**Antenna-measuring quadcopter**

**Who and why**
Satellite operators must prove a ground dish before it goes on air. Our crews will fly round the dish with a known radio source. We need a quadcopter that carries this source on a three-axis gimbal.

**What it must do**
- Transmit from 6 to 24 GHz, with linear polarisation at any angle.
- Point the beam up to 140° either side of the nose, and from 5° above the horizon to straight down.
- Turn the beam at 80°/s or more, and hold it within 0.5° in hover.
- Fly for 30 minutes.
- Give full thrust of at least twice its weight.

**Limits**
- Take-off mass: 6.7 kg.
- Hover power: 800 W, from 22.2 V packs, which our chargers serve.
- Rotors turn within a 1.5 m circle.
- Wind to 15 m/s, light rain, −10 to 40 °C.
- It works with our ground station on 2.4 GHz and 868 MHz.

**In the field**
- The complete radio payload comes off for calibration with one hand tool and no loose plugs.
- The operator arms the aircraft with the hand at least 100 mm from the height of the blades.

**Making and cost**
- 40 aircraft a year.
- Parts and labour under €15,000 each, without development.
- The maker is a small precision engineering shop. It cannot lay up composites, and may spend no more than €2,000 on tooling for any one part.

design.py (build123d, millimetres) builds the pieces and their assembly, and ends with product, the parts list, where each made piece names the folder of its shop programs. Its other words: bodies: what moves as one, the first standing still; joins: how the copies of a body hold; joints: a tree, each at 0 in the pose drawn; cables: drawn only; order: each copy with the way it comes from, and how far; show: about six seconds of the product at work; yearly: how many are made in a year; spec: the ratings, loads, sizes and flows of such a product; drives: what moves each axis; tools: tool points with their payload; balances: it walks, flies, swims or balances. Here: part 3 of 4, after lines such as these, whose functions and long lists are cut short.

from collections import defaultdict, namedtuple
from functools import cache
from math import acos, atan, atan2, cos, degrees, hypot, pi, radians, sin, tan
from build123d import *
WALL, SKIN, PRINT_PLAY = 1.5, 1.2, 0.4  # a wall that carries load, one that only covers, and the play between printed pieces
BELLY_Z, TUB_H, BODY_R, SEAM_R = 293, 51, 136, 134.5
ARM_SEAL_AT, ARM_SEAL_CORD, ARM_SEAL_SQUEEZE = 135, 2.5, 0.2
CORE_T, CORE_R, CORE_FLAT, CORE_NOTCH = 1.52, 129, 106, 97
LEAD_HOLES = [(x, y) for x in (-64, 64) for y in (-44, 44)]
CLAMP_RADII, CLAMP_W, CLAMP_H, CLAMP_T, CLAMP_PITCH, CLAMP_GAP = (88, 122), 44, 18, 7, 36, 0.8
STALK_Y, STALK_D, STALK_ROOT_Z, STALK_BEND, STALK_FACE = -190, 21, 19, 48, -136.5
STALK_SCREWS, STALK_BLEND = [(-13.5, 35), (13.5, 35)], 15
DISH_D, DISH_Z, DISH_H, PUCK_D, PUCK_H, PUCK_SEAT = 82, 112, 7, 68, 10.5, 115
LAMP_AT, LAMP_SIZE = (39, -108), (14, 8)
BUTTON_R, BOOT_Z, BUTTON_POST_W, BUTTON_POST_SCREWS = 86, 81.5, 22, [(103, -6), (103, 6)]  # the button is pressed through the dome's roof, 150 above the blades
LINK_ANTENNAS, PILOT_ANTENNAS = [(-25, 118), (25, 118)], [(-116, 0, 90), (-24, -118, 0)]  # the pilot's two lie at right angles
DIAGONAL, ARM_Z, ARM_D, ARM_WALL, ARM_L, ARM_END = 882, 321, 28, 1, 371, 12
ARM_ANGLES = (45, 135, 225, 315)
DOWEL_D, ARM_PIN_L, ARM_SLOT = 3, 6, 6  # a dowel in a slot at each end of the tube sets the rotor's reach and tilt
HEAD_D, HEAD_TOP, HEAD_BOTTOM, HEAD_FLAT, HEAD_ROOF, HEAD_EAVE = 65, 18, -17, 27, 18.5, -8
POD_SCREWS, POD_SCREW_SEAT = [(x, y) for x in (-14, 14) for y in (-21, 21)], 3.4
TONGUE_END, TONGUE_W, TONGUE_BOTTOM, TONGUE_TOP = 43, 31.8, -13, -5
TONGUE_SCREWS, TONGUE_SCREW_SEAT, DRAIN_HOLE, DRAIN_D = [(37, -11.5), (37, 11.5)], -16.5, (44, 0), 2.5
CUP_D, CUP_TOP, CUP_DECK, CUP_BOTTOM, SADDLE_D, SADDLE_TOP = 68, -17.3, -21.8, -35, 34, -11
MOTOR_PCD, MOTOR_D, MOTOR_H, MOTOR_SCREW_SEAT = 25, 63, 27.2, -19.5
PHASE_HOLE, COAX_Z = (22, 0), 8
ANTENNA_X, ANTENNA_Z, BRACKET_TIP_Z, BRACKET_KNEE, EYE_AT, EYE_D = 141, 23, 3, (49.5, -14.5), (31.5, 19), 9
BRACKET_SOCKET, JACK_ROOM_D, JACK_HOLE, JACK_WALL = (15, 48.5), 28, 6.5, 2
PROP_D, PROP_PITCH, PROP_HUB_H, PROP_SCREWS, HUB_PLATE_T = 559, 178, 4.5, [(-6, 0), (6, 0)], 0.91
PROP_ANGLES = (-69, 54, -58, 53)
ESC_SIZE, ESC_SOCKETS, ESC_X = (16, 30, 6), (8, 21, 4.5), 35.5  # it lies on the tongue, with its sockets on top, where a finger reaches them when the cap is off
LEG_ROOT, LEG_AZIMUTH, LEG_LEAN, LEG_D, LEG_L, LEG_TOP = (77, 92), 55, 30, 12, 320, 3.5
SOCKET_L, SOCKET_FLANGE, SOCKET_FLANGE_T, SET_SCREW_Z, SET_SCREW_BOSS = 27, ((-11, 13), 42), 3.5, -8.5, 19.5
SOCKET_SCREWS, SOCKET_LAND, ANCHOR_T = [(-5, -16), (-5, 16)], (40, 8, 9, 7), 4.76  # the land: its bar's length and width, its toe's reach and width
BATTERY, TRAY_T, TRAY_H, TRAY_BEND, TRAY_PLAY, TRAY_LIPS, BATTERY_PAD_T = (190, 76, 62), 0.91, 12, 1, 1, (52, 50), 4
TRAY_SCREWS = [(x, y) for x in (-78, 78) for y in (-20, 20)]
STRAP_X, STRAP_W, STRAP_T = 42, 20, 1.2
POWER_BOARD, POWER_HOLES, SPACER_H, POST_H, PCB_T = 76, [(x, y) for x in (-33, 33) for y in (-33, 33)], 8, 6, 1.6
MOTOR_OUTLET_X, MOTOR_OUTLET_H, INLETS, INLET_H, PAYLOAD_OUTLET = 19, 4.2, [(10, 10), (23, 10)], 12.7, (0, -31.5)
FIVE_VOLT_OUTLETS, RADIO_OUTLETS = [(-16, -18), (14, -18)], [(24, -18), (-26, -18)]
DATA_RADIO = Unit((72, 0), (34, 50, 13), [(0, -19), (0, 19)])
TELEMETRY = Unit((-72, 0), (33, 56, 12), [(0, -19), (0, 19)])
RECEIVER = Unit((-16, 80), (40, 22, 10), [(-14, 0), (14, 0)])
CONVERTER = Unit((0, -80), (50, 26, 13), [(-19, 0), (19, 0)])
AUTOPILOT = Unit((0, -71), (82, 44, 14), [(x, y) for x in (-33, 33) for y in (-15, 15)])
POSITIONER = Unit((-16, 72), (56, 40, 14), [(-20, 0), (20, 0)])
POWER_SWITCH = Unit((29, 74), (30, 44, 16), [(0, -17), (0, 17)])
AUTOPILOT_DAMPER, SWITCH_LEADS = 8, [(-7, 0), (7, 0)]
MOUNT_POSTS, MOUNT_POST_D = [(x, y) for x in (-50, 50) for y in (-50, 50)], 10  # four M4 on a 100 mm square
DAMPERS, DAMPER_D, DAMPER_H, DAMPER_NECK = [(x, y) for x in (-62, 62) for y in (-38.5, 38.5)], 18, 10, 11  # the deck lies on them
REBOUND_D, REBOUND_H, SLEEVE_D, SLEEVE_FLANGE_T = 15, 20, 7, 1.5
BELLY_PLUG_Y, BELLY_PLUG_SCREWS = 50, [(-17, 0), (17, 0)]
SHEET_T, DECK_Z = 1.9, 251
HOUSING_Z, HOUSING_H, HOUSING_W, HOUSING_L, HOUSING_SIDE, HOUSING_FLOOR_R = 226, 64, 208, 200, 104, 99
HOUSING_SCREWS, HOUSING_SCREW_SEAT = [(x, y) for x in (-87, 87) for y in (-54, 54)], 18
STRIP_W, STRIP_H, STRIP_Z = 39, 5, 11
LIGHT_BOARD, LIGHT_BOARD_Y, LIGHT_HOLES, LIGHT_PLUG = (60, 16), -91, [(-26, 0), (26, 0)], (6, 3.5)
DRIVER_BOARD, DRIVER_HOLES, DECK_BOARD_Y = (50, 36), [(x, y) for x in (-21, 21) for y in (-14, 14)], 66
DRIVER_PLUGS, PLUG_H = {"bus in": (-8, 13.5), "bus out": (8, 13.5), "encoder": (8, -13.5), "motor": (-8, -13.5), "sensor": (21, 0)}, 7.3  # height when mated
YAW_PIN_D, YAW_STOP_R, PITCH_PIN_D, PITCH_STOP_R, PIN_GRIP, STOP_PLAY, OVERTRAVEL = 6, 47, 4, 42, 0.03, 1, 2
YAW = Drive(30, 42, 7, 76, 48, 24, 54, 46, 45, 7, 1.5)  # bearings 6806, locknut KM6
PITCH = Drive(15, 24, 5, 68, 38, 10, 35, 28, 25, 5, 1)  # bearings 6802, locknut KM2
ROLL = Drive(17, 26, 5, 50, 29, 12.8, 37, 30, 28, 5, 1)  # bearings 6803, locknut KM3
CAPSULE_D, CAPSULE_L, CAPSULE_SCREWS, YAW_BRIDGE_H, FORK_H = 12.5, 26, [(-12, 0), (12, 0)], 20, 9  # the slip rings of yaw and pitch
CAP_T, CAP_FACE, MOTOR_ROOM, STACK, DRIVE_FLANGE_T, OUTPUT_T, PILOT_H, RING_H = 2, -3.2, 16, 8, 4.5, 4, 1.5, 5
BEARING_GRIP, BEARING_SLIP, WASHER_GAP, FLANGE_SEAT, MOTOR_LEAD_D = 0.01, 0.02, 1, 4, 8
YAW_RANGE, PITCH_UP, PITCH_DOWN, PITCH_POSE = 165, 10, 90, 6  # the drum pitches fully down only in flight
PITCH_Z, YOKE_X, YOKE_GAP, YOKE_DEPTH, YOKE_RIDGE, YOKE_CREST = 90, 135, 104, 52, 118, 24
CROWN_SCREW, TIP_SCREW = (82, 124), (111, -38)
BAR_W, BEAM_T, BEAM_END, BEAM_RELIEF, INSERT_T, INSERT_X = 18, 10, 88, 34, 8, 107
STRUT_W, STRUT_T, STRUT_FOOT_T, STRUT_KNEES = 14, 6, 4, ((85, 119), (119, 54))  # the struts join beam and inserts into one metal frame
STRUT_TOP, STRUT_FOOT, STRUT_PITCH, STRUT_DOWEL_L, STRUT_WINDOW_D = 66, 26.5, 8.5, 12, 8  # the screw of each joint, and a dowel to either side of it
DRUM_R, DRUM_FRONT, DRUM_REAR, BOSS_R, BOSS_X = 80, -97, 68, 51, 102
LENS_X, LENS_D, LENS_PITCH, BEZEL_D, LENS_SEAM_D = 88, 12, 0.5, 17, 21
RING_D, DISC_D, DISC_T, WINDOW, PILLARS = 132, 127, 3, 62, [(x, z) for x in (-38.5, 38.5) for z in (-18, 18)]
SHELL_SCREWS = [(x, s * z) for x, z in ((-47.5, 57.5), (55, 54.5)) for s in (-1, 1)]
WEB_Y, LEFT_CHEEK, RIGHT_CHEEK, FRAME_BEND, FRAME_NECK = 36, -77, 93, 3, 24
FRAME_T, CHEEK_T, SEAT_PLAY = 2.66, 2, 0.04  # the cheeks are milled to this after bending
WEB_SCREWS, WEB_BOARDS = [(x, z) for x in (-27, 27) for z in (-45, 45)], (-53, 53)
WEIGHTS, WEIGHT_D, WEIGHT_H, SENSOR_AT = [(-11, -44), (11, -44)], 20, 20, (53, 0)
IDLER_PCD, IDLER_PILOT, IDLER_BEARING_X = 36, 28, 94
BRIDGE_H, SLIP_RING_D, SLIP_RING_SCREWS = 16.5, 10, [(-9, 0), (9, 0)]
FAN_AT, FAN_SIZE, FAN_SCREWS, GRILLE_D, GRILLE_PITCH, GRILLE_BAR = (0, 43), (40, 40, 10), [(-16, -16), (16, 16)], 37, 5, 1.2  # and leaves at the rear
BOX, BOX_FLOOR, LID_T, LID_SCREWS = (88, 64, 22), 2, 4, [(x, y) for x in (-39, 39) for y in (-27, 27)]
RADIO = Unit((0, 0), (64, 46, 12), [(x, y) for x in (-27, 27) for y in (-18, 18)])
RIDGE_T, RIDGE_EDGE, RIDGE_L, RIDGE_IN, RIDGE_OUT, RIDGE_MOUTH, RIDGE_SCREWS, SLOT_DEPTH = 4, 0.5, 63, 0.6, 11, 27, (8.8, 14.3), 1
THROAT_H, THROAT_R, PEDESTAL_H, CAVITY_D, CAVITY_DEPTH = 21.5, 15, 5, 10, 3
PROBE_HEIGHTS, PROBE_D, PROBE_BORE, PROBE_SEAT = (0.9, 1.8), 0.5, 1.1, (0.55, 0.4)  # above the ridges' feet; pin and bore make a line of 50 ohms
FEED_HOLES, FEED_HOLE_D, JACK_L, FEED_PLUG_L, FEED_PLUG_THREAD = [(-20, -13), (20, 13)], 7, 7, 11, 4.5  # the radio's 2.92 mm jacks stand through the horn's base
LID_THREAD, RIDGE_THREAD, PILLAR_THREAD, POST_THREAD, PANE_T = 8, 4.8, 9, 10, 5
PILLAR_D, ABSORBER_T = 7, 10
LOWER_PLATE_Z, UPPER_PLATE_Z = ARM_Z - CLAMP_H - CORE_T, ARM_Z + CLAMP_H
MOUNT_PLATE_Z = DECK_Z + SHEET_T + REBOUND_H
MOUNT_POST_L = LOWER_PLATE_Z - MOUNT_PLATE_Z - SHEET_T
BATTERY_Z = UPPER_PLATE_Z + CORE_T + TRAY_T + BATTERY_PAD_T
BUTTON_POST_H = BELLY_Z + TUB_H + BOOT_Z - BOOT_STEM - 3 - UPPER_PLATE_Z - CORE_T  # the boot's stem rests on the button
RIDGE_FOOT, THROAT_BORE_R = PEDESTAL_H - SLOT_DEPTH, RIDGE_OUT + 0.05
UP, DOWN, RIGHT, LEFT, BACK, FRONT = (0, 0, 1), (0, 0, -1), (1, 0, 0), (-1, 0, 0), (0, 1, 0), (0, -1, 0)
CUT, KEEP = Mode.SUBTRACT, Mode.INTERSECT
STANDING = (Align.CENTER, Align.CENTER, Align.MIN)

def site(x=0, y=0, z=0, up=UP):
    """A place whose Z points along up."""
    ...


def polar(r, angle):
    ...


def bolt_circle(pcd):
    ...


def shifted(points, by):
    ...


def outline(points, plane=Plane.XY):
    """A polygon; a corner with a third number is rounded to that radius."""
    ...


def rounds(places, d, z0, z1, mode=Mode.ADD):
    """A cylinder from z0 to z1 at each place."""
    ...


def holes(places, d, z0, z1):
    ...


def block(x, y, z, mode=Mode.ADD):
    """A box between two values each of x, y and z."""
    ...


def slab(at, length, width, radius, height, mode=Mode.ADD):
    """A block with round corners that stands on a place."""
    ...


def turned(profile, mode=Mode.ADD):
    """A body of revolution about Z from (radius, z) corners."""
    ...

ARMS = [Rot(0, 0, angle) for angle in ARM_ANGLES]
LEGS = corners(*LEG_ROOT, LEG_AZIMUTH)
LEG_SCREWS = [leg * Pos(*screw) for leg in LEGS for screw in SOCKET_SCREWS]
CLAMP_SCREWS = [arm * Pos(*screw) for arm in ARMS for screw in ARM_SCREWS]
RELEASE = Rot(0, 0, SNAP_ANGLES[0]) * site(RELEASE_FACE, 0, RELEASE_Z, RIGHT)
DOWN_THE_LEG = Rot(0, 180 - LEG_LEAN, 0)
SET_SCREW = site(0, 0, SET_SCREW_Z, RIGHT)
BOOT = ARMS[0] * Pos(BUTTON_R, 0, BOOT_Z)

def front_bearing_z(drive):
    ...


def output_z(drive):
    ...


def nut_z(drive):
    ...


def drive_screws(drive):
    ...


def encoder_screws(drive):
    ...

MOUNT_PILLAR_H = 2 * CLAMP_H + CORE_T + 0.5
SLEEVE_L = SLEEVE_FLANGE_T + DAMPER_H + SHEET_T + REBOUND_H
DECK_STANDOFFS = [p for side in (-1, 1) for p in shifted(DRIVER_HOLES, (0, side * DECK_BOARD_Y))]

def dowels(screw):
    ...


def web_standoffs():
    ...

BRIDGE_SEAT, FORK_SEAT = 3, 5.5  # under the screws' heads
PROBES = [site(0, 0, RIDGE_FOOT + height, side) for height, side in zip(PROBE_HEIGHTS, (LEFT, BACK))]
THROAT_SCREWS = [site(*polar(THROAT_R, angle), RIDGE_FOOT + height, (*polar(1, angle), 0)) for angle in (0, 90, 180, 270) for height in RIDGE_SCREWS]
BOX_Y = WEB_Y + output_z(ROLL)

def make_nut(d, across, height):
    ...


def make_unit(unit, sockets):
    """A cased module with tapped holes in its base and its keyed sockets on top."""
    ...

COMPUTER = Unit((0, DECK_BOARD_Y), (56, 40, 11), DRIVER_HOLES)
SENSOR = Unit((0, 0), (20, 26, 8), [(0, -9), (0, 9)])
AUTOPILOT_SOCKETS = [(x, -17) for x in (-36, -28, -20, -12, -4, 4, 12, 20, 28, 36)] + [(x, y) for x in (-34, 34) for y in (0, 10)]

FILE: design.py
@cache
def make_autopilot():
    with BuildPart() as autopilot:
        add(make_unit(AUTOPILOT, AUTOPILOT_SOCKETS))
        slab(Pos(0, 4, AUTOPILOT.size[2]), 36, 32, 3, 14)
    return autopilot.part


@cache
def make_computer():
    """A carrier board with the processor under its heat spreader."""
    with BuildPart() as computer:
        slab(Pos(), *COMPUTER.size[:2], 3, PCB_T)
        slab(Pos(), 34, 38, 2, COMPUTER.size[2] - 2)
        for x, y in ((0, -17), (-10, 8), (0, 8), (10, 8)):
            block((x - 3.5, x + 3.5), (y - 2.5, y + 2.5), (PCB_T, COMPUTER.size[2]))
        holes(COMPUTER.holes, 3.2, 0, PCB_T)
    return computer.part


@cache
def make_power_switch():
    with BuildPart() as switch:
        add(make_unit(POWER_SWITCH, [(0, -18), (0, 18)]))
        slab(Pos(0, 4, POWER_SWITCH.size[2]), 26, 12, 3, 8)
    return switch.part


@cache
def make_battery_plug():
    with BuildPart() as plug:
        slab(Pos(), 28.4, 14.4, 3, 16)
        slab(Pos(), 25.96, 11.96, 3, 8, CUT)
    return plug.part


@cache
def make_battery():
    with BuildPart() as battery:
        Box(*BATTERY, align=STANDING)
        fillet(battery.edges().filter_by(Axis.X), 4)
    return battery.part


@cache
def make_strap():
    """Goes round the battery and under the upper plate."""
    height = BATTERY_Z + BATTERY[2] - UPPER_PLATE_Z
    with BuildPart() as strap:
        with BuildSketch(Plane.YZ):
            add(outline([(s * (BATTERY[1] / 2 + STRAP_T), z, r) for s, z, r in ((-1, -STRAP_T, 1), (1, -STRAP_T, 1), (1, height + STRAP_T, 5), (-1, height + STRAP_T, 5))]))
            add(outline([(-BATTERY[1] / 2, 0), (BATTERY[1] / 2, 0), (BATTERY[1] / 2, height, 4), (-BATTERY[1] / 2, height, 4)]), mode=CUT)
        extrude(amount=STRAP_W / 2, both=True)
    return strap.part


@cache
def make_damper(d, height, thread, depth):
    """A silicone bobbin, tapped below, with a stud above."""
    with BuildPart() as damper:
        turned([(0, 0), (d / 2, 0), (d / 2, height / 5), (0.4 * d, height / 2), (d / 2, 0.8 * height), (d / 2, height), (0, height)])
        holes([(0, 0)], thread, 0, depth)
        rounds([(0, 0)], thread, height, height + depth)
    return damper.part


@cache
def make_payload_damper():
    """A silicone bush in compression, as it sits under the load. Its neck lines the deck's hole."""
    bore, r, neck = SLEEVE_D / 2, DAMPER_D / 2, DAMPER_NECK / 2
    with BuildPart() as bush:
        turned([(bore, -DAMPER_H), (r, -DAMPER_H, 1), (r, 0, 1), (neck, 0), (neck, SHEET_T - 0.4), (neck - 0.4, SHEET_T), (bore, SHEET_T)])
    return bush.part


@cache
def make_belly_connector(socket):
    """A blind-mating pair, each half on a flange with two tapped holes."""
    length = 10 if socket else MOUNT_POST_L - 10
    with BuildPart() as connector:
        slab(Pos(), 42, 11, 3, 5)
        slab(Pos(), 24, 10, 2, length)
        if socket:
            slab(Pos(0, 0, 4), 21, 7, 2, 6, CUT)
        else:
            slab(Pos(0, 0, length), 20.9, 6.9, 2, 5)
        holes(BELLY_PLUG_SCREWS, 3, 0, 5)
    return connector.part


SMA = 6.35  # SMA, 1/4-36 UNS


@cache
def make_jack():
    with BuildPart() as jack:
        add(make_nut(1, 9, 2).moved(Pos(0, 0, -2)))
        rounds([(0, 0)], SMA, 0, 10)
        rounds([(0, 0)], 4, -7, 0)
    return jack.part


@cache
def make_position_antenna():
    with BuildPart() as antenna:
        turned([(7, 0), (17.6, 0), (18.3, 0.7), (18.3, 16), (16.8, 17.5), (16.8, 45.5), (17.2, 47), (17.2, 51, 1.5), (0, 51), (0, 9), (SMA / 2, 9), (SMA / 2, 2.5), (7, 2.5)])
    return antenna.part


@cache
def make_puck():
    with BuildPart() as puck:
        turned([(0, 0), (PUCK_D / 2, 0), (PUCK_D / 2, 6.5, 2), (PUCK_D / 2 - 5, PUCK_H, 6), (0, PUCK_H + 0.5)])
    return puck.part


@cache
def make_button():
    with BuildPart() as button:
        turned([(0, -16), (3.4, -16), (3.4, -11), (4, -11), (4, 0), (5.8, 0), (5.8, 1.5), (3, 1.5), (3, 3), (0, 3)])
    return button.part


@cache
def make_lamp():
    with BuildPart() as lamp:
        slab(Pos(0, 0, -1.4), *LAMP_SIZE, 2, 1.4)
        slab(Pos(), LAMP_SIZE[0] - 3, LAMP_SIZE[1] - 3, 1, 4)
    return lamp.part


@cache
def make_camera():
    with BuildPart() as camera:
        slab(Pos(0, 0, -SKIN - 18), 19, 19, 2, 17)
        turned([(0, -SKIN - 1), (8.3, -SKIN - 1), (8.3, -SKIN), (LENS_D / 2, -SKIN), (LENS_D / 2, 1.6), (4.2, 1.6), (4.2, 0.6), (2.2, 1.4), (0, 1.7)])
    return camera.part


@cache
def make_probe():
    """A thread-in jack. A PTFE bead centres its pin in the ridge's bore, and the pin's tip is sprung."""
    tip, pin, bead = -RIDGE_IN - PROBE_SEAT[1], PROBE_D / 2, PROBE_BORE / 2 - 0.03
    with BuildPart() as probe:
        turned([(0, tip), (pin, tip + 0.2), (pin, 3), (bead, 3.3), (bead, 4.5), (pin, 4.5), (pin, RIDGE_OUT + 0.3), (2, RIDGE_OUT + 0.3), (2, THROAT_R), (0, THROAT_R)])
        with BuildSketch(Plane.XY.offset(THROAT_R)):
            RegularPolygon(4, 6, major_radius=False)
        extrude(amount=3)
        rounds([(0, 0)], SMA, THROAT_R + 3, THROAT_R + 3 + JACK_L)
    return probe.part


@cache
def make_feed_plug():
    """The origin is the face of the jack that it is screwed to."""
    with BuildPart() as plug:
        with BuildSketch(Plane.XY.offset(-FEED_PLUG_THREAD)):
            RegularPolygon(4, 6, major_radius=False)
        extrude(amount=FEED_PLUG_L - 3)
        rounds([(0, 0)], 4.5, 0, FEED_PLUG_L - FEED_PLUG_THREAD)
        holes([(0, 0)], SMA, -FEED_PLUG_THREAD, 0)
    return plug.part


# ---------------------------------------------------------------- Where every copy stands, and on which body

PLACES, BODIES = defaultdict(list), defaultdict(list)


def fit(name, body, places):
    """Adds copies of a piece to a body, and gives their names."""
    names = [f"{name}-{len(PLACES[name]) + k + 1}" for k in range(len(places))]
    PLACES[name] += places
    BODIES[body] += names
    return names


def on(base, points, z=0, up=UP):
    return [base * site(x, y, z, up) for x, y in points]


def place_of(copy):
    name, _, number = copy.rpartition("-")
    return PLACES[name][int(number) - 1]


def way(place, direction=UP):
    """A direction of that place, in the product's frame."""
    return [round(v, 5) for v in (place * Pos(*direction)).position - place.position]


def put(copies, side, travel):
    return [{"put": copies, "from": list(side), "travel": travel}]


def drive_in(copies, travel=30, direction=UP):
    """Each copy comes in along its own axis; those that share a direction share a step."""
    steps = defaultdict(list)
    for copy in copies:
        steps[tuple(way(place_of(copy), direction))].append(copy)
    return [step for side, names in steps.items() for step in put(names, side, travel)]


def group(name, first, steps):
    return [{"group": name, "steps": [{"put": first}] + steps}]


JOINS, FASTENERS, WORLD = [], {}, Pos()


def join(copies, others, how):
    JOINS.extend([copy, others[k % len(others)], how] for k, copy in enumerate(copies))
    return copies


def screws(name, size, body, places):
    """Fits screws, and gives the steps that drive them in. Each that goes into metal has threadlocker."""
    FASTENERS[name] = size
    return drive_in(fit(name, body, places), size[2] + 8)


def pressed(name, body, places, into, travel=12):
    return drive_in(join(fit(name, body, places), into, "press"), travel)


CAP_3x6, CAP_3x8, CAP_3x10 = (("ISO4762", 3, length) for length in (6, 8, 10))
BUTTON_3x5, BUTTON_3x6, BUTTON_3x8, BUTTON_3x10 = (("ISO7380", 3, length) for length in (5, 6, 8, 10))
CAP_4x10, CAP_4x40, FLUSH_3x10 = ("ISO4762", 4, 10), ("ISO4762", 4, 40), ("ISO10642", 3, 10)

BELLY, LOWER, UPPER = Pos(0, 0, BELLY_Z), Pos(0, 0, LOWER_PLATE_Z), Pos(0, 0, UPPER_PLATE_Z)
PODS = [arm * Pos(DIAGONAL / 2, 0, ARM_Z) for arm in ARMS]
DECK, HOUSING, MOUNT = Pos(0, 0, DECK_Z), Pos(0, 0, HOUSING_Z), Pos(0, 0, MOUNT_PLATE_Z)
YOKE = Pos(0, 0, PITCH_Z)
DRUM = YOKE * Rot(PITCH_POSE, 0, 0)
PITCH_SEAT = Location(Plane((LEFT_CHEEK, 0, 0), x_dir=BACK, z_dir=RIGHT))
WEB = DRUM * Location(Plane((0, WEB_Y, 0), x_dir=LEFT, z_dir=BACK))  # Z to the rear; X is the drum's -X
FEED = DRUM * Location(Plane.XZ.offset(-BOX_Y))  # Z along the beam
HORN = FEED * Pos(0, 0, BOX[2] + LID_T)
FACE = DRUM * Location(Plane.XZ.offset(-DRUM_FRONT))


def on_web(points, z=0, up=UP):
    return on(WEB, [(-x, y) for x, y in points], z, up)


def fit_tub():
    tub = fit("Tub", "frame", [BELLY])
    steps = pressed("Insert M3", "frame", [BELLY * site(x, STALK_FACE, z, FRONT) for x, z in STALK_SCREWS], tub) + pressed("Release boot", "frame", [BELLY * RELEASE], tub)
    steps += put(join(fit("Status lamp", "frame", on(BELLY, [LAMP_AT])), tub, "glue"), DOWN, 12)
    antennas = on(BELLY, LINK_ANTENNAS, SKIN) + [BELLY * Location((x, y, SKIN), turn) for x, y, turn in PILOT_ANTENNAS]
    steps += put(join(fit("Link antenna", "frame", antennas), tub, "glue"), UP, 15)
    steps += drive_in(fit("Arm seal", "frame", [arm * site(ARM_SEAL_AT, 0, ARM_Z, LEFT) for arm in ARMS]), 12)
    return [{"put": tub}] + steps


def clamp_places(up):
    return [arm * Location(Plane((r, 0, ARM_Z), x_dir=(0, up, 0), z_dir=RIGHT)) for arm in ARMS for r in CLAMP_RADII]


def fit_unit(name, unit, plate):
    """A module on top of a core plate, screwed from below."""
    return put(fit(name, "frame", on(plate, [unit.at], CORE_T)), UP, 30) + screws("Unit screw", BUTTON_3x6, "frame", on(plate, shifted(unit.holes, unit.at), 0, DOWN))


def fit_lower_core():
    plate = fit("Lower plate", "frame", [LOWER])
    anchors = [LOWER * arm * (Rot(180, 0, 0) if k % 2 else Pos(0, 0, -ANCHOR_T)) for k, arm in enumerate(ARMS)]
    steps = put(fit("Arm saddle", "frame", clamp_places(-1)), UP, 30) + put(fit("Leg anchor", "frame", anchors), DOWN, 20)
    steps += screws("Saddle screw", ("ISO7380", 3, 12), "frame", [LOWER * place * site(z=-ANCHOR_T, up=DOWN) for place in CLAMP_SCREWS])
    steps += pressed("Arm pin", "frame", [LOWER * arm * Pos(CLAMP_RADII[0], 0, CORE_T) for arm in ARMS], [f"Arm saddle-{2 * k + 1}" for k in range(4)], 20)
    steps += put(fit("Mount pillar", "frame", on(LOWER, MOUNT_POSTS, CORE_T)), UP, 10)
    for name, unit in (("Data radio", DATA_RADIO), ("Telemetry radio", TELEMETRY), ("Pilot receiver", RECEIVER), ("Payload converter", CONVERTER)):
        steps += fit_unit(name, unit, LOWER)
    steps += put(fit("Board spacer", "frame", on(LOWER, POWER_HOLES, CORE_T)), UP, 20) + screws("Spacer screw", BUTTON_3x5, "frame", on(LOWER, POWER_HOLES, 0, DOWN))
    steps += put(fit("Power board", "frame", [LOWER * Pos(0, 0, CORE_T + SPACER_H)]), UP, 30) + screws("Board screw", BUTTON_3x5, "frame", on(LOWER, POWER_HOLES, CORE_T + SPACER_H + PCB_T))
    steps += put(fit("Payload socket", "frame", [LOWER * Pos(0, BELLY_PLUG_Y) * Rot(180, 0, 0)]), DOWN, 20)
    steps += screws("Unit screw", BUTTON_3x6, "frame", on(LOWER, shifted(BELLY_PLUG_SCREWS, (0, BELLY_PLUG_Y)), CORE_T))
    return group("lower core", plate, steps) + put(["@lower core"], UP, 70)


def fit_upper_core():
    plate = fit("Upper plate", "frame", [UPPER])
    seats = shifted(AUTOPILOT.holes, AUTOPILOT.at)
    steps = pressed("Plate grommet", "frame", on(UPPER, LEAD_HOLES + shifted(SWITCH_LEADS, POWER_SWITCH.at), 0, DOWN), plate)
    steps += fit_unit("Position receiver", POSITIONER, UPPER) + fit_unit("Power switch", POWER_SWITCH, UPPER)
    autopilot = fit("Autopilot", "frame", on(UPPER, [AUTOPILOT.at], CORE_T + AUTOPILOT_DAMPER))
    steps += group("autopilot", autopilot, put(fit("Autopilot damper", "frame", on(UPPER, seats, CORE_T)), DOWN, 15)) + put(["@autopilot"], UP, 30)
    steps += screws("Unit screw", BUTTON_3x6, "frame", on(UPPER, seats, 0, DOWN))
    tray = fit("Battery tray", "frame", [UPPER * Pos(0, 0, CORE_T)])
    steps += put(tray, UP, 40) + screws("Tray screw", BUTTON_3x8, "frame", on(UPPER, TRAY_SCREWS, CORE_T + TRAY_T)) + drive_in(fit("Tray nut", "frame", on(UPPER, TRAY_SCREWS, 0, DOWN)), 12)
    steps += put(join(fit("Battery pad", "frame", [UPPER * Pos(0, 0, CORE_T + TRAY_T)]), tray, "glue"), UP, 40)
    post = UPPER * ARMS[0] * Pos(0, 0, CORE_T)
    button = put(fit("Arming button", "frame", on(post, [(BUTTON_R, 0)], BUTTON_POST_H)), UP, 25) + drive_in(fit("Button nut", "frame", on(post, [(BUTTON_R, 0)], BUTTON_POST_H - 3.5, DOWN)), 20)
    steps += group("button", fit("Button post", "frame", [post]), button) + put(["@button"], UP, 20)
    steps += screws("Tray screw", BUTTON_3x8, "frame", on(post, BUTTON_POST_SCREWS, 2.4)) + drive_in(fit("Tray nut", "frame", on(post, BUTTON_POST_SCREWS, -CORE_T, DOWN)), 12)
    return group("upper core", plate, steps) + put(["@upper core"], UP, 60)


def fit_arms():
    tubes = fit("Arm tube", "frame", [pod * Location(Plane((ARM_END - ARM_L, 0, 0), x_dir=UP, z_dir=RIGHT)) for pod in PODS])
    caps = fit("Arm cap", "frame", clamp_places(1))
    for k, tube in enumerate(tubes):
        join([f"Arm saddle-{2 * k + 1}", f"Arm saddle-{2 * k + 2}", *caps[2 * k:2 * k + 2]], [tube], "clamp")
    return drive_in(tubes, 70) + put(caps, UP, 40) + fit_upper_core() + screws("Clamp screw", ("ISO4762", 3, 30), "frame", [UPPER * place * Pos(0, 0, CORE_T) for place in CLAMP_SCREWS])


def fit_pod(k):
    pod, tube, out, rotor = PODS[k], [f"Arm tube-{k + 1}"], way(PODS[k], RIGHT), f"rotor {k + 1}"
    head, cup = join(fit("Pod head", "frame", [pod]), tube, "glue"), fit("Motor cup", "frame", [pod])
    join(head + cup, tube, "clamp")
    motor, blades = pod * Pos(0, 0, CUP_DECK), pod * Location((0, 0, CUP_DECK), PROP_ANGLES[k] - ARM_ANGLES[k])
    grommet = pressed("Phase grommet", "frame", on(motor, [PHASE_HOLE], 0, DOWN), cup, 20)
    steps = group(f"motor {k + 1}", cup, grommet + put(fit("Motor stator", "frame", [motor]) + fit("Motor bell", rotor, [blades]), DOWN, 30)
                  + screws("Motor screw", CAP_3x6, "frame", on(pod, bolt_circle(MOTOR_PCD), MOTOR_SCREW_SEAT)))
    steps += group(f"head {k + 1}", head, pressed("Arm pin", "frame", [pod * Pos(ARM_END - ARM_SLOT, 0, HEAD_TOP - ARM_PIN_L)], head)) + put([f"@head {k + 1}"], out, 60)
    steps += put([f"@motor {k + 1}"], DOWN, 30) + screws("Pod screw", ("ISO4762", 3, 25), "frame", on(pod, POD_SCREWS, POD_SCREW_SEAT))
    pad = join(fit("Thermal pad", "frame", [pod * Pos(TONGUE_END - 8, 0, TONGUE_TOP)]), head, "glue")
    steps += put(pad, UP, 20) + put(join(fit("Speed controller", "frame", [pod * Pos(ESC_X, 0, TONGUE_TOP + 1)]), pad, "glue"), UP, 30)
    if k % 2:
        steps += put(fit("Pod cap", "frame", [pod]), out, 35)
    else:
        bracket = fit("Antenna bracket", "frame", [pod])
        seat = pod * Pos(ANTENNA_X, 0, ANTENNA_Z)
        inner = pressed("Cable grommet", "frame", [pod * site(BRACKET_SOCKET[1], 0, COAX_Z, LEFT)], bracket, 30)
        inner += put(fit("Antenna jack", "frame", [seat * Pos(0, 0, -JACK_WALL)]), DOWN, 35) + put(fit("Jack nut", "frame", [seat]), UP, 15)
        inner += put(join(fit("Bracket cover", "frame", [pod]), bracket, "glue"), DOWN, 30) + put(fit("Position antenna", "frame", [seat]), UP, 15)
        steps += group(f"bracket {k + 1}", bracket, inner) + put([f"@bracket {k + 1}"], out, 35)
    steps += screws("Tongue screw", CAP_3x10, "frame", on(pod, TONGUE_SCREWS, TONGUE_SCREW_SEAT, DOWN))
    hub = blades * Pos(0, 0, -MOTOR_H)
    steps += put(fit("Propeller CCW" if k % 2 else "Propeller CW", rotor, [hub]), DOWN, 20) + put(fit("Hub plate", rotor, [hub * Pos(0, 0, -PROP_HUB_H - HUB_PLATE_T)]), DOWN, 12)
    return steps + screws("Propeller screw", BUTTON_3x10, rotor, on(hub, PROP_SCREWS, -PROP_HUB_H - HUB_PLATE_T, DOWN))


def fit_sockets():
    sockets = fit("Leg socket", "frame", [BELLY * leg for leg in LEGS])
    steps = put(sockets, DOWN, 15)
    return steps + screws("Socket screw", ("ISO7380", 4, 12), "frame", [BELLY * place * site(z=-SOCKET_FLANGE_T, up=DOWN) for place in LEG_SCREWS])


def fit_legs():
    roots, steps = PLACES["Leg socket"], []
    legs = join(fit("Leg tube", "frame", [root * DOWN_THE_LEG * Pos(0, 0, LEG_TOP) for root in roots]), [f"Leg socket-{k + 1}" for k in range(4)], "glue")
    feet = join(fit("Foot", "frame", [leg * Pos(BELLY_Z * tan(radians(LEG_LEAN)), 0) for leg in LEGS]), legs, "glue")
    for k, (leg, foot) in enumerate(zip(legs, feet)):
        steps += group(f"leg {k + 1}", [leg], put([foot], way(place_of(leg)), 40)) + put([f"@leg {k + 1}"], way(place_of(leg)), 40)
    return steps + screws("Leg set screw", ("ISO4026", 3, 8), "frame", [root * SET_SCREW * Pos(0, 0, SET_SCREW_BOSS - 2) for root in roots])


def fit_stalk():
    stalk = fit("Stalk", "frame", [BELLY])
    steps = put(join(fit("Compass puck", "frame", [BELLY * Pos(0, STALK_Y, PUCK_SEAT)]), stalk, "glue"), UP, 15)  # on its adhesive pad
    return group("stalk", stalk, steps) + put(["@stalk"], FRONT, 20) + screws("Stalk screw", CAP_3x8, "frame", [BELLY * site(x, STALK_FACE - 2.5, z, FRONT) for x, z in STALK_SCREWS])


def fit_battery():
    battery = fit("Battery", "frame", [Pos(0, 0, BATTERY_Z)])
    straps = join(fit("Battery strap", "frame", on(UPPER, [(-STRAP_X, 0), (STRAP_X, 0)])), battery, "tie")  # drawn tight and closed by hook and loop
    join(straps, ["Upper plate-1"], "tie")
    plug = join(fit("Battery plug", "frame", on(UPPER, shifted([(0, 4)], POWER_SWITCH.at), CORE_T + POWER_SWITCH.size[2])), ["Power switch-1"], "press")  # plugged by hand, held by its spring contacts
    steps = put(battery, UP, 40) + [{"put": straps, "in_place": "threaded"}] + put(plug, UP, 20)
    dome = join(fit("Dome", "frame", [BELLY * Pos(0, 0, TUB_H)]), ["Tub-1"], "snap")
    return steps + group("dome", dome, pressed("Release boot", "frame", [place_of(dome[0]) * BOOT], dome)) + put(["@dome"], UP, 90)


def fit_drive(axis, drive, fixed, seat, moving, hub):
    """Builds one gimbal drive aside. Its housing lies at seat on one body, its shaft at hub on the other."""
    back, front, middle = way(seat), way(seat, DOWN), Pos(0, 0, CAP_FACE - MOTOR_ROOM / 2)
    housing, cap, shaft = fit(f"{axis} housing", fixed, [seat]), fit(f"{axis} cap", fixed, [seat]), fit(f"{axis} shaft", moving, [hub])
    outer = fit(f"{axis} bearing outer", fixed, [seat * Pos(0, 0, z) for z in (front_bearing_z(drive), CAP_FACE)])
    inner = fit(f"{axis} bearing inner", moving, [hub * Pos(0, 0, z) for z in (front_bearing_z(drive), CAP_FACE)])
    washer = fit(f"{axis} wave washer", fixed, [seat * Pos(0, 0, CAP_FACE + drive.width)])
    join(outer[:1], housing, "press")
    steps = put([outer[0], inner[0]], back, 35) + put(join(fit(f"{axis} stator", fixed, [seat * middle]), housing, "glue"), back, 25) + put(shaft, front, 55)
    steps += put(join(fit(f"{axis} rotor", moving, [hub * middle]), shaft, "glue"), back, 45)
    steps += group(f"{axis} cap", cap, put(washer, front, 15) + put([outer[1], inner[1]], front, 15)) + put([f"@{axis} cap"], back, 30)
    steps += put(fit(f"{axis} encoder ring", moving, [hub * Pos(0, 0, CAP_FACE + drive.width)]), back, 20) + put(fit(f"{axis} locknut", moving, [hub * Pos(0, 0, nut_z(drive))]), back, 15)
    steps += put(fit("Read head", fixed, [seat * Pos(0, drive.outer / 2 + 7)]), back, 20) + screws("Read head screw", ("ISO4762", 2, 5), fixed, on(seat, encoder_screws(drive), 2))
    return group(f"{axis} drive", housing, steps)


def mount_drive(axis, body, seat, points, plate, name="Drive screw", size=CAP_3x8):
    return put([f"@{axis} drive"], way(seat, DOWN), 25) + screws(name, size, body, on(seat, points, plate))


def fit_bridge(name, body, place, feet, seat):
    return drive_in(fit(name, body, [place]), 25) + screws("Bridge screw", ("ISO4762", 3, 12), body, on(place, feet[::2], seat))


def fit_board(name, body, place, holes_at):
    return drive_in(fit(name, body, [place]), 20) + screws("Board screw", BUTTON_3x5, body, on(place, holes_at, PCB_T))


def fit_control_unit():
    deck, plate, housing = fit("Deck", "frame", [DECK]), fit("Mount plate", "frame", [MOUNT]), fit("Control housing", "frame", [HOUSING])
    steps = pressed("Clinch nut M4", "frame", on(DECK, HOUSING_SCREWS, SHEET_T), deck) + pressed("Standoff", "frame", on(DECK, DECK_STANDOFFS), deck)
    steps += fit_drive("Yaw", YAW, "frame", DECK, "yoke", DECK) + mount_drive("Yaw", "frame", DECK, drive_screws(YAW)[1::2], SHEET_T)
    top = DECK * Pos(0, 0, SHEET_T + YAW_BRIDGE_H)
    sleeve = join(fit("Yaw ring sleeve", "yoke", [top * Pos(0, 0, -CAPSULE_L)]), ["Yaw shaft-1"], "press")
    steps += put(sleeve, UP, 35) + fit_bridge("Yaw bridge", "frame", DECK * Pos(0, 0, SHEET_T), drive_screws(YAW), BRIDGE_SEAT)
    steps += put(fit("Capsule body", "frame", [top]) + join(fit("Capsule rotor", "yoke", [top]), sleeve, "press"), UP, 40)
    steps += screws("Slip ring screw", ("TAPPING", 2.2, 6.5), "frame", on(top, CAPSULE_SCREWS, 2))
    steps += fit_board("Driver board", "frame", DECK * Pos(0, -DECK_BOARD_Y, POST_H) * Rot(0, 0, 180), DRIVER_HOLES) + fit_board("Payload computer", "frame", DECK * Pos(0, DECK_BOARD_Y, POST_H), DRIVER_HOLES)
    steps += put(fit("Payload damper", "frame", on(DECK, DAMPERS)), DOWN, 10) + put(fit("Damper sleeve", "frame", on(MOUNT, DAMPERS, -SLEEVE_L)), DOWN, 40)
    steps += put(fit("Rebound damper", "frame", on(DECK, DAMPERS, SHEET_T)), UP, 25)
    mount = pressed("Clinch nut M4", "frame", on(MOUNT, DAMPERS, SHEET_T), plate)
    mount += put(fit("Mount post", "frame", on(MOUNT, MOUNT_POSTS, SHEET_T)), UP, 20) + screws("Mount screw", CAP_4x10, "frame", on(MOUNT, MOUNT_POSTS, 0, DOWN))
    mount += put(fit("Payload plug", "frame", [MOUNT * Pos(0, BELLY_PLUG_Y, SHEET_T)]), UP, 20) + screws("Unit screw", BUTTON_3x6, "frame", on(MOUNT, shifted(BELLY_PLUG_SCREWS, (0, BELLY_PLUG_Y)), 0, DOWN))
    steps += group("mount", plate, mount) + put(["@mount"], UP, 20) + screws("Damper screw", CAP_4x40, "frame", on(MOUNT, DAMPERS, -SLEEVE_L, DOWN))
    light = HOUSING * Location(Plane.XZ.offset(-LIGHT_BOARD_Y - PCB_T)) * Pos(0, STRIP_Z)
    inside = put(join(fit("Light strip", "frame", [HOUSING]), housing, "glue"), BACK, 12)
    inside += drive_in(join(fit("Insert M2", "frame", on(light, LIGHT_HOLES, PCB_T, DOWN)), housing, "press"), 10)
    inside += put(fit("Light board", "frame", [light]), BACK, 15) + screws("Light screw", ("ISO4762", 2, 5), "frame", on(light, LIGHT_HOLES, 0, DOWN))
    steps += group("housing", housing, inside) + put(["@housing"], DOWN, 70) + screws("Housing screw", ("ISO4762", 4, 12), "frame", on(HOUSING, HOUSING_SCREWS, HOUSING_SCREW_SEAT, DOWN))
    return deck, steps

def fit_horn():
    lid, forward = FEED * Pos(0, 0, BOX[2]), way(FEED)
    base = fit("Horn base", "feed", [lid])
    turns = [lid * Location((0, 0, LID_T + RIDGE_FOOT), angle) for angle in (0, 90, 180, 270)]
    throat = join(fit("Horn throat", "feed", [HORN]), base, "glue")  # with conductive epoxy
    ridges = [fit(name, "feed", [turn * Rot(90, 0, 0)])[0] for name, turn in zip(("Plain ridge", "High fed ridge", "Low fed ridge", "Plain ridge"), turns)]
    steps = put(throat, forward, 10) + put(ridges, forward, 30)
    steps += screws("Ridge screw", ("ISO10642", 2, 8), "feed", [HORN * place for place in THROAT_SCREWS])
    steps += drive_in(fit("Feed probe", "feed", [HORN * probe for probe in PROBES]), 25)
    steps += put(fit("Pillar", "feed", on(HORN, PILLARS)), forward, 20) + screws("Pillar screw", FLUSH_3x10, "feed", on(lid, PILLARS, 0, DOWN))
    steps += put(fit("Radio module", "feed", [lid * Rot(180, 0, 0)]), way(FEED, DOWN), 20) + screws("Radio screw", CAP_3x8, "feed", on(HORN, RADIO.holes))
    steps += drive_in(fit("Feed plug", "feed", [HORN * probe * Pos(0, 0, THROAT_R + 3 + JACK_L) for probe in PROBES] + on(HORN, FEED_HOLES, JACK_L)), 10)
    return group("horn", base, steps) + put(["@horn"], forward, 30) + screws("Radio screw", CAP_3x8, "feed", on(HORN, LID_SCREWS))


def fit_pivots():
    """Idler, tip inserts and pitch slip ring go on while the drum is open. Each stop pin is pressed into its loose insert."""
    stub, ring = fit("Idler stub", "yoke", [YOKE * Location(Plane((INSERT_X, 0, 0), x_dir=BACK, z_dir=LEFT))]), site(IDLER_BEARING_X, 0, 0, RIGHT)
    bearing = join(fit("Pitch bearing inner", "yoke", [YOKE * ring]), stub, "glue") + fit("Pitch bearing outer", "drum", [DRUM * ring])  # with retaining compound
    steps = group("idler", stub, put(bearing, LEFT, 12)) + put(["@idler"], RIGHT, 20)
    for s, side in ((-1, "left"), (1, "right")):
        tip = YOKE * Location(Plane((s * INSERT_X, 0, 0), x_dir=(0, s, 0), z_dir=(s, 0, 0)))
        insert = fit("Tip insert", "yoke", [tip])
        steps += group(f"{side} tip", insert, pressed("Pitch stop pin", "yoke", [tip * Pos(0, PITCH_STOP_R, INSERT_T - 16)], insert, 20)) + put([f"@{side} tip"], way(tip), 15)
        steps += screws("Flange screw", CAP_3x8, "yoke", on(tip, bolt_circle(PITCH.pcd), FLANGE_SEAT))
    flange = tip * Pos(0, 0, INSERT_T)
    sleeve = join(fit("Slip ring sleeve", "drum", [flange * Pos(0, 0, -CAPSULE_L)]), ["Pitch bridge-1"], "press")
    steps += put(sleeve, LEFT, 12) + put(fit("Capsule body", "yoke", [flange]) + join(fit("Capsule rotor", "drum", [flange]), sleeve, "press"), RIGHT, 40)
    return steps + screws("Capsule screw", ("ISO4762", 2, 6), "yoke", on(flange, CAPSULE_SCREWS, 2))


def fit_drum():
    frame, rear, forward = fit("Drum frame", "drum", [DRUM]), way(WEB), way(FEED)
    steps = pressed("Clinch nut M3", "drum", on_web(WEB_SCREWS + WEIGHTS, 0, DOWN), frame) + pressed("Standoff", "drum", on_web(web_standoffs()), frame)
    steps += fit_drive("Pitch", PITCH, "drum", DRUM * PITCH_SEAT, "yoke", YOKE * PITCH_SEAT) + mount_drive("Pitch", "drum", DRUM * PITCH_SEAT, drive_screws(PITCH), CHEEK_T)
    idler, inboard = DRUM * Location(Plane.YZ.offset(RIGHT_CHEEK)), DRUM * Location(Plane((RIGHT_CHEEK - CHEEK_T, 0, 0), x_dir=BACK, z_dir=LEFT))
    steps += put(fit("Idler housing", "drum", [idler]), RIGHT, 15) + screws("Idler screw", CAP_3x6, "drum", on(inboard, bolt_circle(IDLER_PCD)[1::2]))
    steps += fit_bridge("Pitch bridge", "drum", inboard, bolt_circle(IDLER_PCD), FORK_SEAT) + fit_pivots()
    steps += fit_drive("Roll", ROLL, "drum", WEB, "feed", WEB) + mount_drive("Roll", "drum", WEB, drive_screws(ROLL)[1::2], FRAME_T, "Web screw", CAP_3x10)
    steps += put(fit("Inertial sensor", "drum", on_web([SENSOR_AT], 0, DOWN)), forward, 20) + screws("Unit screw", BUTTON_3x6, "drum", on_web(shifted(SENSOR.holes, SENSOR_AT), FRAME_T))
    for x in WEB_BOARDS:
        steps += fit_board("Driver board", "drum", WEB * Location((-x, 0, POST_H), -90 if x > 0 else 90), DRIVER_HOLES)
    top = WEB * Pos(0, 0, FRAME_T + BRIDGE_H)
    sleeve = join(fit("Slip ring sleeve", "feed", [top * Pos(0, 0, -17.5)]), ["Roll shaft-1"], "press")
    steps += put(sleeve, rear, 25) + fit_bridge("Slip ring bridge", "drum", WEB * Pos(0, 0, FRAME_T), drive_screws(ROLL), BRIDGE_SEAT)
    steps += put(fit("Slip ring body", "drum", [top]) + join(fit("Slip ring rotor", "feed", [top]), sleeve, "press"), rear, 35)
    steps += screws("Slip ring screw", ("TAPPING", 2.2, 6.5), "drum", on(top, SLIP_RING_SCREWS, 2))
    steps += put(fit("Trim weight", "drum", on_web(WEIGHTS, FRAME_T)), rear, 25) + screws("Weight screw", ("ISO4762", 3, 25), "drum", on_web(WEIGHTS, FRAME_T + WEIGHT_H))
    steps += put(fit("Radio box", "feed", [FEED]), forward, 20) + screws("Box screw", BUTTON_3x6, "feed", on(FEED, bolt_circle(ROLL.pcd), BOX_FLOOR)) + fit_horn()
    grille = DRUM * Location(Plane.XZ.offset(-DRUM_REAR)) * Pos(*FAN_AT)
    fan = put(fit("Fan", "drum", [grille * Pos(0, 0, SKIN)]), forward, 20) + screws("Fan screw", ("TAPPING", 2.9, 9.5), "drum", on(grille, FAN_SCREWS, 0, DOWN))
    steps += group("drum rear", fit("Drum rear", "drum", [DRUM]), fan) + put(["@drum rear"], rear, 80) + screws("Shell screw", CAP_3x8, "drum", on_web(WEB_SCREWS, FRAME_T + 4))
    front, lens = fit("Drum front", "drum", [DRUM]), FACE * Pos(LENS_X, 0)
    inside = pressed("Insert M3", "drum", [DRUM * site(x, -1.7, z, BACK) for x, z in SHELL_SCREWS], front) + put(join(fit("Face ring", "drum", [FACE]), front, "glue"), rear, 20)
    inside += [{"put": fit("Sighting camera", "drum", [lens]), "path": [[8 * v for v in rear], [-50, 0, 0], [100 * v for v in rear]]}] + put(fit("Lens bezel", "drum", [lens]), forward, 10)
    steps += group("drum front", front, inside) + put(["@drum front"], forward, 110) + screws("Drum screw", CAP_3x10, "drum", [DRUM * site(x, 4, z, BACK) for x, z in SHELL_SCREWS])
    behind = FACE * Pos(0, 0, -DISC_T)
    disc = fit("Face disc", "feed", [behind])
    face = put(join(fit("Window", "feed", [FACE * Pos(0, 0, 0.3 - PANE_T)]), disc, "glue"), forward, 12) + put(join(fit("Absorber", "feed", [behind * Pos(0, 0, -ABSORBER_T)]), disc, "glue"), rear, 15)
    steps += group("face", disc, face) + put(["@face"], forward, 25) + screws("Face screw", FLUSH_3x10, "feed", on(FACE, PILLARS))
    return group("drum", frame, steps)


def fit_payload():
    deck, steps = fit_control_unit()
    crown, sides = DECK * Pos(0, 0, output_z(YAW)), [YOKE * Rot(0, 0, turn) for turn in (0, 180)]
    beam, (_, top), (outer, _) = fit("Crown beam", "yoke", [crown]), *STRUT_KNEES
    frame = pressed("Yaw stop pin", "yoke", [crown * Pos(YAW_STOP_R, 0, -BEAM_T)], beam, 15)
    for k, side in enumerate(sides):
        strut = fit("Yoke strut", "yoke", [side])
        frame += group(f"strut {k + 1}", strut, pressed("Strut dowel", "yoke", on(side, [(x, 0) for x in dowels(STRUT_TOP)], top - STRUT_T), strut)) + put([f"@strut {k + 1}"], DOWN, 15)
    frame += screws("Strut top screw", ("ISO7380", 4, 16), "yoke", [side * Pos(STRUT_TOP, 0, top + BEAM_T) for side in sides])
    steps += group("crown", beam, frame) + put(["@crown"], DOWN, 20) + screws("Flange screw", CAP_3x8, "yoke", on(crown, bolt_circle(YAW.pcd), -FLANGE_SEAT, DOWN))
    steps += fit_drum() + put(["@drum"], BACK, 200)
    for k, side in enumerate(sides):
        pins = fit("Strut dowel", "yoke", [side * site(outer - STRUT_DOWEL_L, 0, z, RIGHT) for z in dowels(STRUT_FOOT)])
        steps += drive_in(join(pins, [f"Yoke strut-{k + 1}"], "glue"), 15)  # slid in with retaining compound, so that no force reaches the bearings
    steps += screws("Strut foot screw", ("ISO7380", 4, 10), "yoke", [side * site(outer, 0, STRUT_FOOT, RIGHT) for side in sides])
    for side in sides:
        steps += put(fit("Yoke shell", "yoke", [side]), way(side, FRONT), 160)
        steps += screws("Yoke screw", CAP_4x10, "yoke", [side * site(s * x, -BAR_W / 2 - 3, z, FRONT) for x, z in (TIP_SCREW, CROWN_SCREW) for s in (-1, 1)])
    steps = group("payload", deck, steps) + put(["@payload"], DOWN, 40)
    return steps + screws("Payload screw", CAP_4x40, "frame", on(LOWER, MOUNT_POSTS, CORE_T + MOUNT_PILLAR_H))


ORDER = fit_tub() + fit_lower_core() + fit_sockets() + fit_arms() + fit_payload() + fit_legs() + fit_stalk()
ORDER += [step for k in range(4) for step in fit_pod(k)] + fit_battery()


# ---------------------------------------------------------------- Cables
# 22.2 V, 32 A peak each, the limit that is set in the speed controllers: power board, XT60 and 14 AWG through each arm; three 16 AWG phases to the motor; a signal pair from the autopilot.
#   At 300 rpm/V, 0.98 N m takes 31 A and is what the propeller asks at 4250 rpm. Full throttle would take over 40 A, so the limit acts on the motor's current. In the pod each lead ends in a bullet plug.
# 5 V A and B, 2 A each: two regulators of the power board to the autopilot, main and spare. With position receiver, antennas, puck, pilot's receiver and status lamp it takes 1.1 A.
# 5 V C, 2 A: a third regulator to the data and telemetry radios, 1.2 A.
# 12 V, 10 A, of which 9 A are used at the peak: fused outlet, payload converter, belly connector, a loop of flat leads across the dampers, payload computer. Its electronic fuses feed
#   the yaw driver (3 A), the camera (0.5 A) and the drum's bus (7 A: 12 V on four cores each way, CAN, data): yaw slip ring, a plug in the yoke, pitch slip ring, roll driver.
#   Each driver passes the bus on through a 4 A fuse (to the pitch driver, then the roll slip ring and the radio), and has an outlet fused at 0.5 A (light board, inertial sensor, fan).
# Each gimbal motor (2.4 A peak) hangs on its own driver board, which also reads its encoder at 3.3 V. No axis has a brake, and no lead twists.
# The bus plugs are 10 x 5 and the motor plugs 6 x 5: they pass the slip rings' seats and the holes in the caps. The slip rings' sleeves are slit.
# Stop: the arming button opens the main switch, which cuts all drives; the pilot's kill channel stops the speed controllers and inhibits the amplifier.

CABLES = []


def via(body, place, *points):
    """Points of a cable's way on one body; a fourth number is the radius of the bend there."""
    return [(body, (place * Pos(*p[:3])).position, p[3] if len(p) > 3 else 0) for p in points]


def lead(d, colour, route):
    """Lays a cable along straight runs, with a bend of three diameters or more at each corner."""
    runs = [(b[1] - a[1]).normalized() for a, b in zip(route, route[1:])]
    through = [(route[0][0], route[0][1], runs[0])]
    for (body, corner, radius), before, after in zip(route[1:], runs, runs[1:]):
        back = (radius or 3.3 * d) * tan(radians(before.get_angle(after)) / 2)
        through += [(body, corner - before * back, before), (body, corner + after * back, after)] if back > 0.3 else [(body, corner, after)]
    through.append((route[-1][0], route[-1][1], runs[-1]))
    CABLES.append({"d": d, "finish": f"{colour} rubber", "through": [[body, [round(v, 2) for v in at], [round(v, 3) for v in run]] for body, at, run in through]})


def fixed(*points):
    return via("frame", WORLD, *points)


def socket(unit, plate_z, x, y, rise):
    """Out of a module's socket and straight up to the height rise."""
    x, y = unit.at[0] + x, unit.at[1] + y
    return fixed((x, y, plate_z + CORE_T + unit.size[2] + 2), (x, y, rise))


def plug(body, board, name, d):
    """Out of a driver board's socket, and clear of the plug before the lead bends."""
    return via(body, board, (*DRIVER_PLUGS[name], PCB_T), (*DRIVER_PLUGS[name], PCB_T + PLUG_H + 3.3 * d))


def lay_airframe():
    board_z, under, over, edge = LOWER_PLATE_Z + CORE_T + SPACER_H + PCB_T, UPPER_PLATE_Z - 6, UPPER_PLATE_Z + 34, CORE_FLAT + 5
    autopilot_z, half = UPPER_PLATE_Z + AUTOPILOT_DAMPER, POWER_BOARD / 2
    esc_end, esc_z = ESC_X + 1.5 - ESC_SOCKETS[0] / 2, TONGUE_TOP + 1 + ESC_SIZE[2] + ESC_SOCKETS[2] / 2
    lane_y, mouth = 62, (80 - DIAGONAL / 2, 7.5)  # the arms' leads run beside the mount pillars, and turn into the tubes here

    def from_autopilot(x):
        return socket(AUTOPILOT, autopilot_z, x, -17, over) + fixed((x, -edge, over), (x, -edge, under))

    for colour, (x, y), inlet in zip(("black", "red"), shifted(SWITCH_LEADS, POWER_SWITCH.at), INLETS):
        lead(5, colour, fixed((x, BATTERY[1] / 2, BATTERY_Z + 52), (x, y + 4, BATTERY_Z + 52), (x, y + 4, UPPER_PLATE_Z + CORE_T + POWER_SWITCH.size[2] + 16)))
        lead(5, colour, fixed((x, y, UPPER_PLATE_Z + CORE_T), (x, y, board_z + INLET_H, 15), (*inlet, board_z + INLET_H)))
    for k, (pod, lane) in enumerate(zip(PODS, (28, -28, -36, 36))):
        sx, sy = (1 if v > 0 else -1 for v in (pod.position.X, pod.position.Y))
        into = (mouth[0], sx * sy * mouth[1])
        for side, colour in ((-1, "red"), (1, "black")):
            x, z = sx * (MOTOR_OUTLET_X + 3.6 * side), board_z + MOTOR_OUTLET_H
            root = fixed((x, sy * (half - 6), z), (x, sy * (lane_y - 1.7 * side), z))
            lead(3, colour, root + via("frame", pod, (*into, -2.5 + 1.7 * side), (-20, side * 7, esc_z), (esc_end, side * 8, esc_z)))
        signal = from_autopilot(lane) + fixed((lane, sy * lane_y, under))
        lead(1.5, "white", signal + via("frame", pod, (*into, 5), (-20, 0, esc_z), (4, 4, esc_z + 3), (esc_end - 5, 4, esc_z + 3), (esc_end, 4, esc_z + 1.5)))
        for (x, y), to in zip(shifted([polar(1.45, angle) for angle in (180, 60, 300)], PHASE_HOLE), (0, 4, -4)):
            lead(2.4, "black", via("frame", pod, (x, y, CUP_DECK - 4.7), (x, y, esc_z), (esc_end, to, esc_z)))
        if k % 2 == 0:
            x = POSITIONER.at[0] + 20 * sx
            coax = socket(POSITIONER, UPPER_PLATE_Z, 20 * sx, 12, over - 6) + fixed((x, edge, over - 6), (x, edge, under + 2.5), (x, sy * (lane_y - 2), under + 2.5))
            lead(1.8, "brown", coax + via("frame", pod, (into[0], into[1] * 0.9, COAX_Z), (-20, 0, COAX_Z), (ANTENNA_X, 0, COAX_Z), (ANTENNA_X, 0, ANTENNA_Z - 9)))
    for (x, y), lane in zip(FIVE_VOLT_OUTLETS, (-12, -4)):
        lead(2, "red", from_autopilot(lane) + fixed((x, y, under), (x, y, board_z)))
    for unit, lane, antenna, outlet in zip((DATA_RADIO, TELEMETRY), (20, -20), LINK_ANTENNAS[::-1], RADIO_OUTLETS):
        s = 1 if lane > 0 else -1
        lead(2, "red", fixed((*outlet, board_z), (*outlet, under - 3)) + socket(unit, LOWER_PLATE_Z, 0, 0, under - 3)[::-1])
        lead(2, "grey", from_autopilot(lane) + fixed((lane, -45, under + 2)) + socket(unit, LOWER_PLATE_Z, 0, -14, under + 2)[::-1])
        lead(1.8, "brown", socket(unit, LOWER_PLATE_Z, 0, 14, ARM_Z + 4) + fixed((s * 41.5, 36, ARM_Z + 4), (s * 41.5, 98, ARM_Z + 4), (*antenna, ARM_Z + 4), (*antenna, BELLY_Z + SKIN + 1)))
    for at, turn, z, (x, y, _) in zip((0, 10), ((-40, 38), (-8, -50)), (under - 4, under + 3.5), PILOT_ANTENNAS):
        lead(1.8, "brown", socket(RECEIVER, LOWER_PLATE_Z, at, 0, z) + fixed((*turn, z), (x, y, z), (x, y, BELLY_Z + SKIN + 1)))
    stalk = via("frame", BELLY, (0, STALK_Y, PUCK_SEAT), (0, STALK_Y, STALK_ROOT_Z, STALK_BEND), (0, -edge - 5, STALK_ROOT_Z))
    lead(3, "black", stalk + fixed((4, -edge - 5, over + 4)) + socket(AUTOPILOT, autopilot_z, 4, -17, over + 4)[::-1])
    lead(1.2, "grey", fixed((*LAMP_AT, BELLY_Z + 4), (*LAMP_AT, over + 4)) + socket(AUTOPILOT, autopilot_z, 34, 0, over + 4)[::-1])
    (left, front), (right, rear) = LEAD_HOLES[0], LEAD_HOLES[-1]
    up_through = fixed((left + 1, front - 1, under - 2), (left + 1, front - 1, over), (left + 1, AUTOPILOT.at[1], over))
    lead(1.5, "grey", socket(RECEIVER, LOWER_PLATE_Z, -10, 0, under - 2) + up_through + socket(AUTOPILOT, autopilot_z, -34, 0, over)[::-1])
    for unit, at, x in ((POSITIONER, (0, 12), left - 1), (POWER_SWITCH, (0, -18), right + 1)):
        across = fixed((x, lane_y, over - 3), (x, rear, over - 3), (x, rear, under - 1), (x, front + 1, under - 1), (x, front + 1, over + 2), (x, AUTOPILOT.at[1] + 10, over + 2))
        lead(1.5, "grey", socket(unit, UPPER_PLATE_Z, *at, over - 3) + across + socket(AUTOPILOT, autopilot_z, 34 if x > 0 else -34, 10, over + 2)[::-1])
    button = via("frame", UPPER * ARMS[0], (BUTTON_R, 0, CORE_T + BUTTON_POST_H - 16), (BUTTON_R, 0, over + 5 - UPPER_PLATE_Z))
    lead(2, "red", button + socket(POWER_SWITCH, UPPER_PLATE_Z, 0, 18, over + 5)[::-1])
    lead(3.2, "red", fixed((*PAYLOAD_OUTLET, board_z), (*PAYLOAD_OUTLET, under + 3)) + socket(CONVERTER, LOWER_PLATE_Z, 12, 0, under - 3)[::-1])
    lead(3.2, "yellow", socket(CONVERTER, LOWER_PLATE_Z, -12, 0, under - 3) + fixed((-5, BELLY_PLUG_Y, under), (-5, BELLY_PLUG_Y, LOWER_PLATE_Z)))
    lead(2.4, "grey", from_autopilot(12) + fixed((12, -50, under + 2), (1, BELLY_PLUG_Y, under + 2), (1, BELLY_PLUG_Y, LOWER_PLATE_Z)))
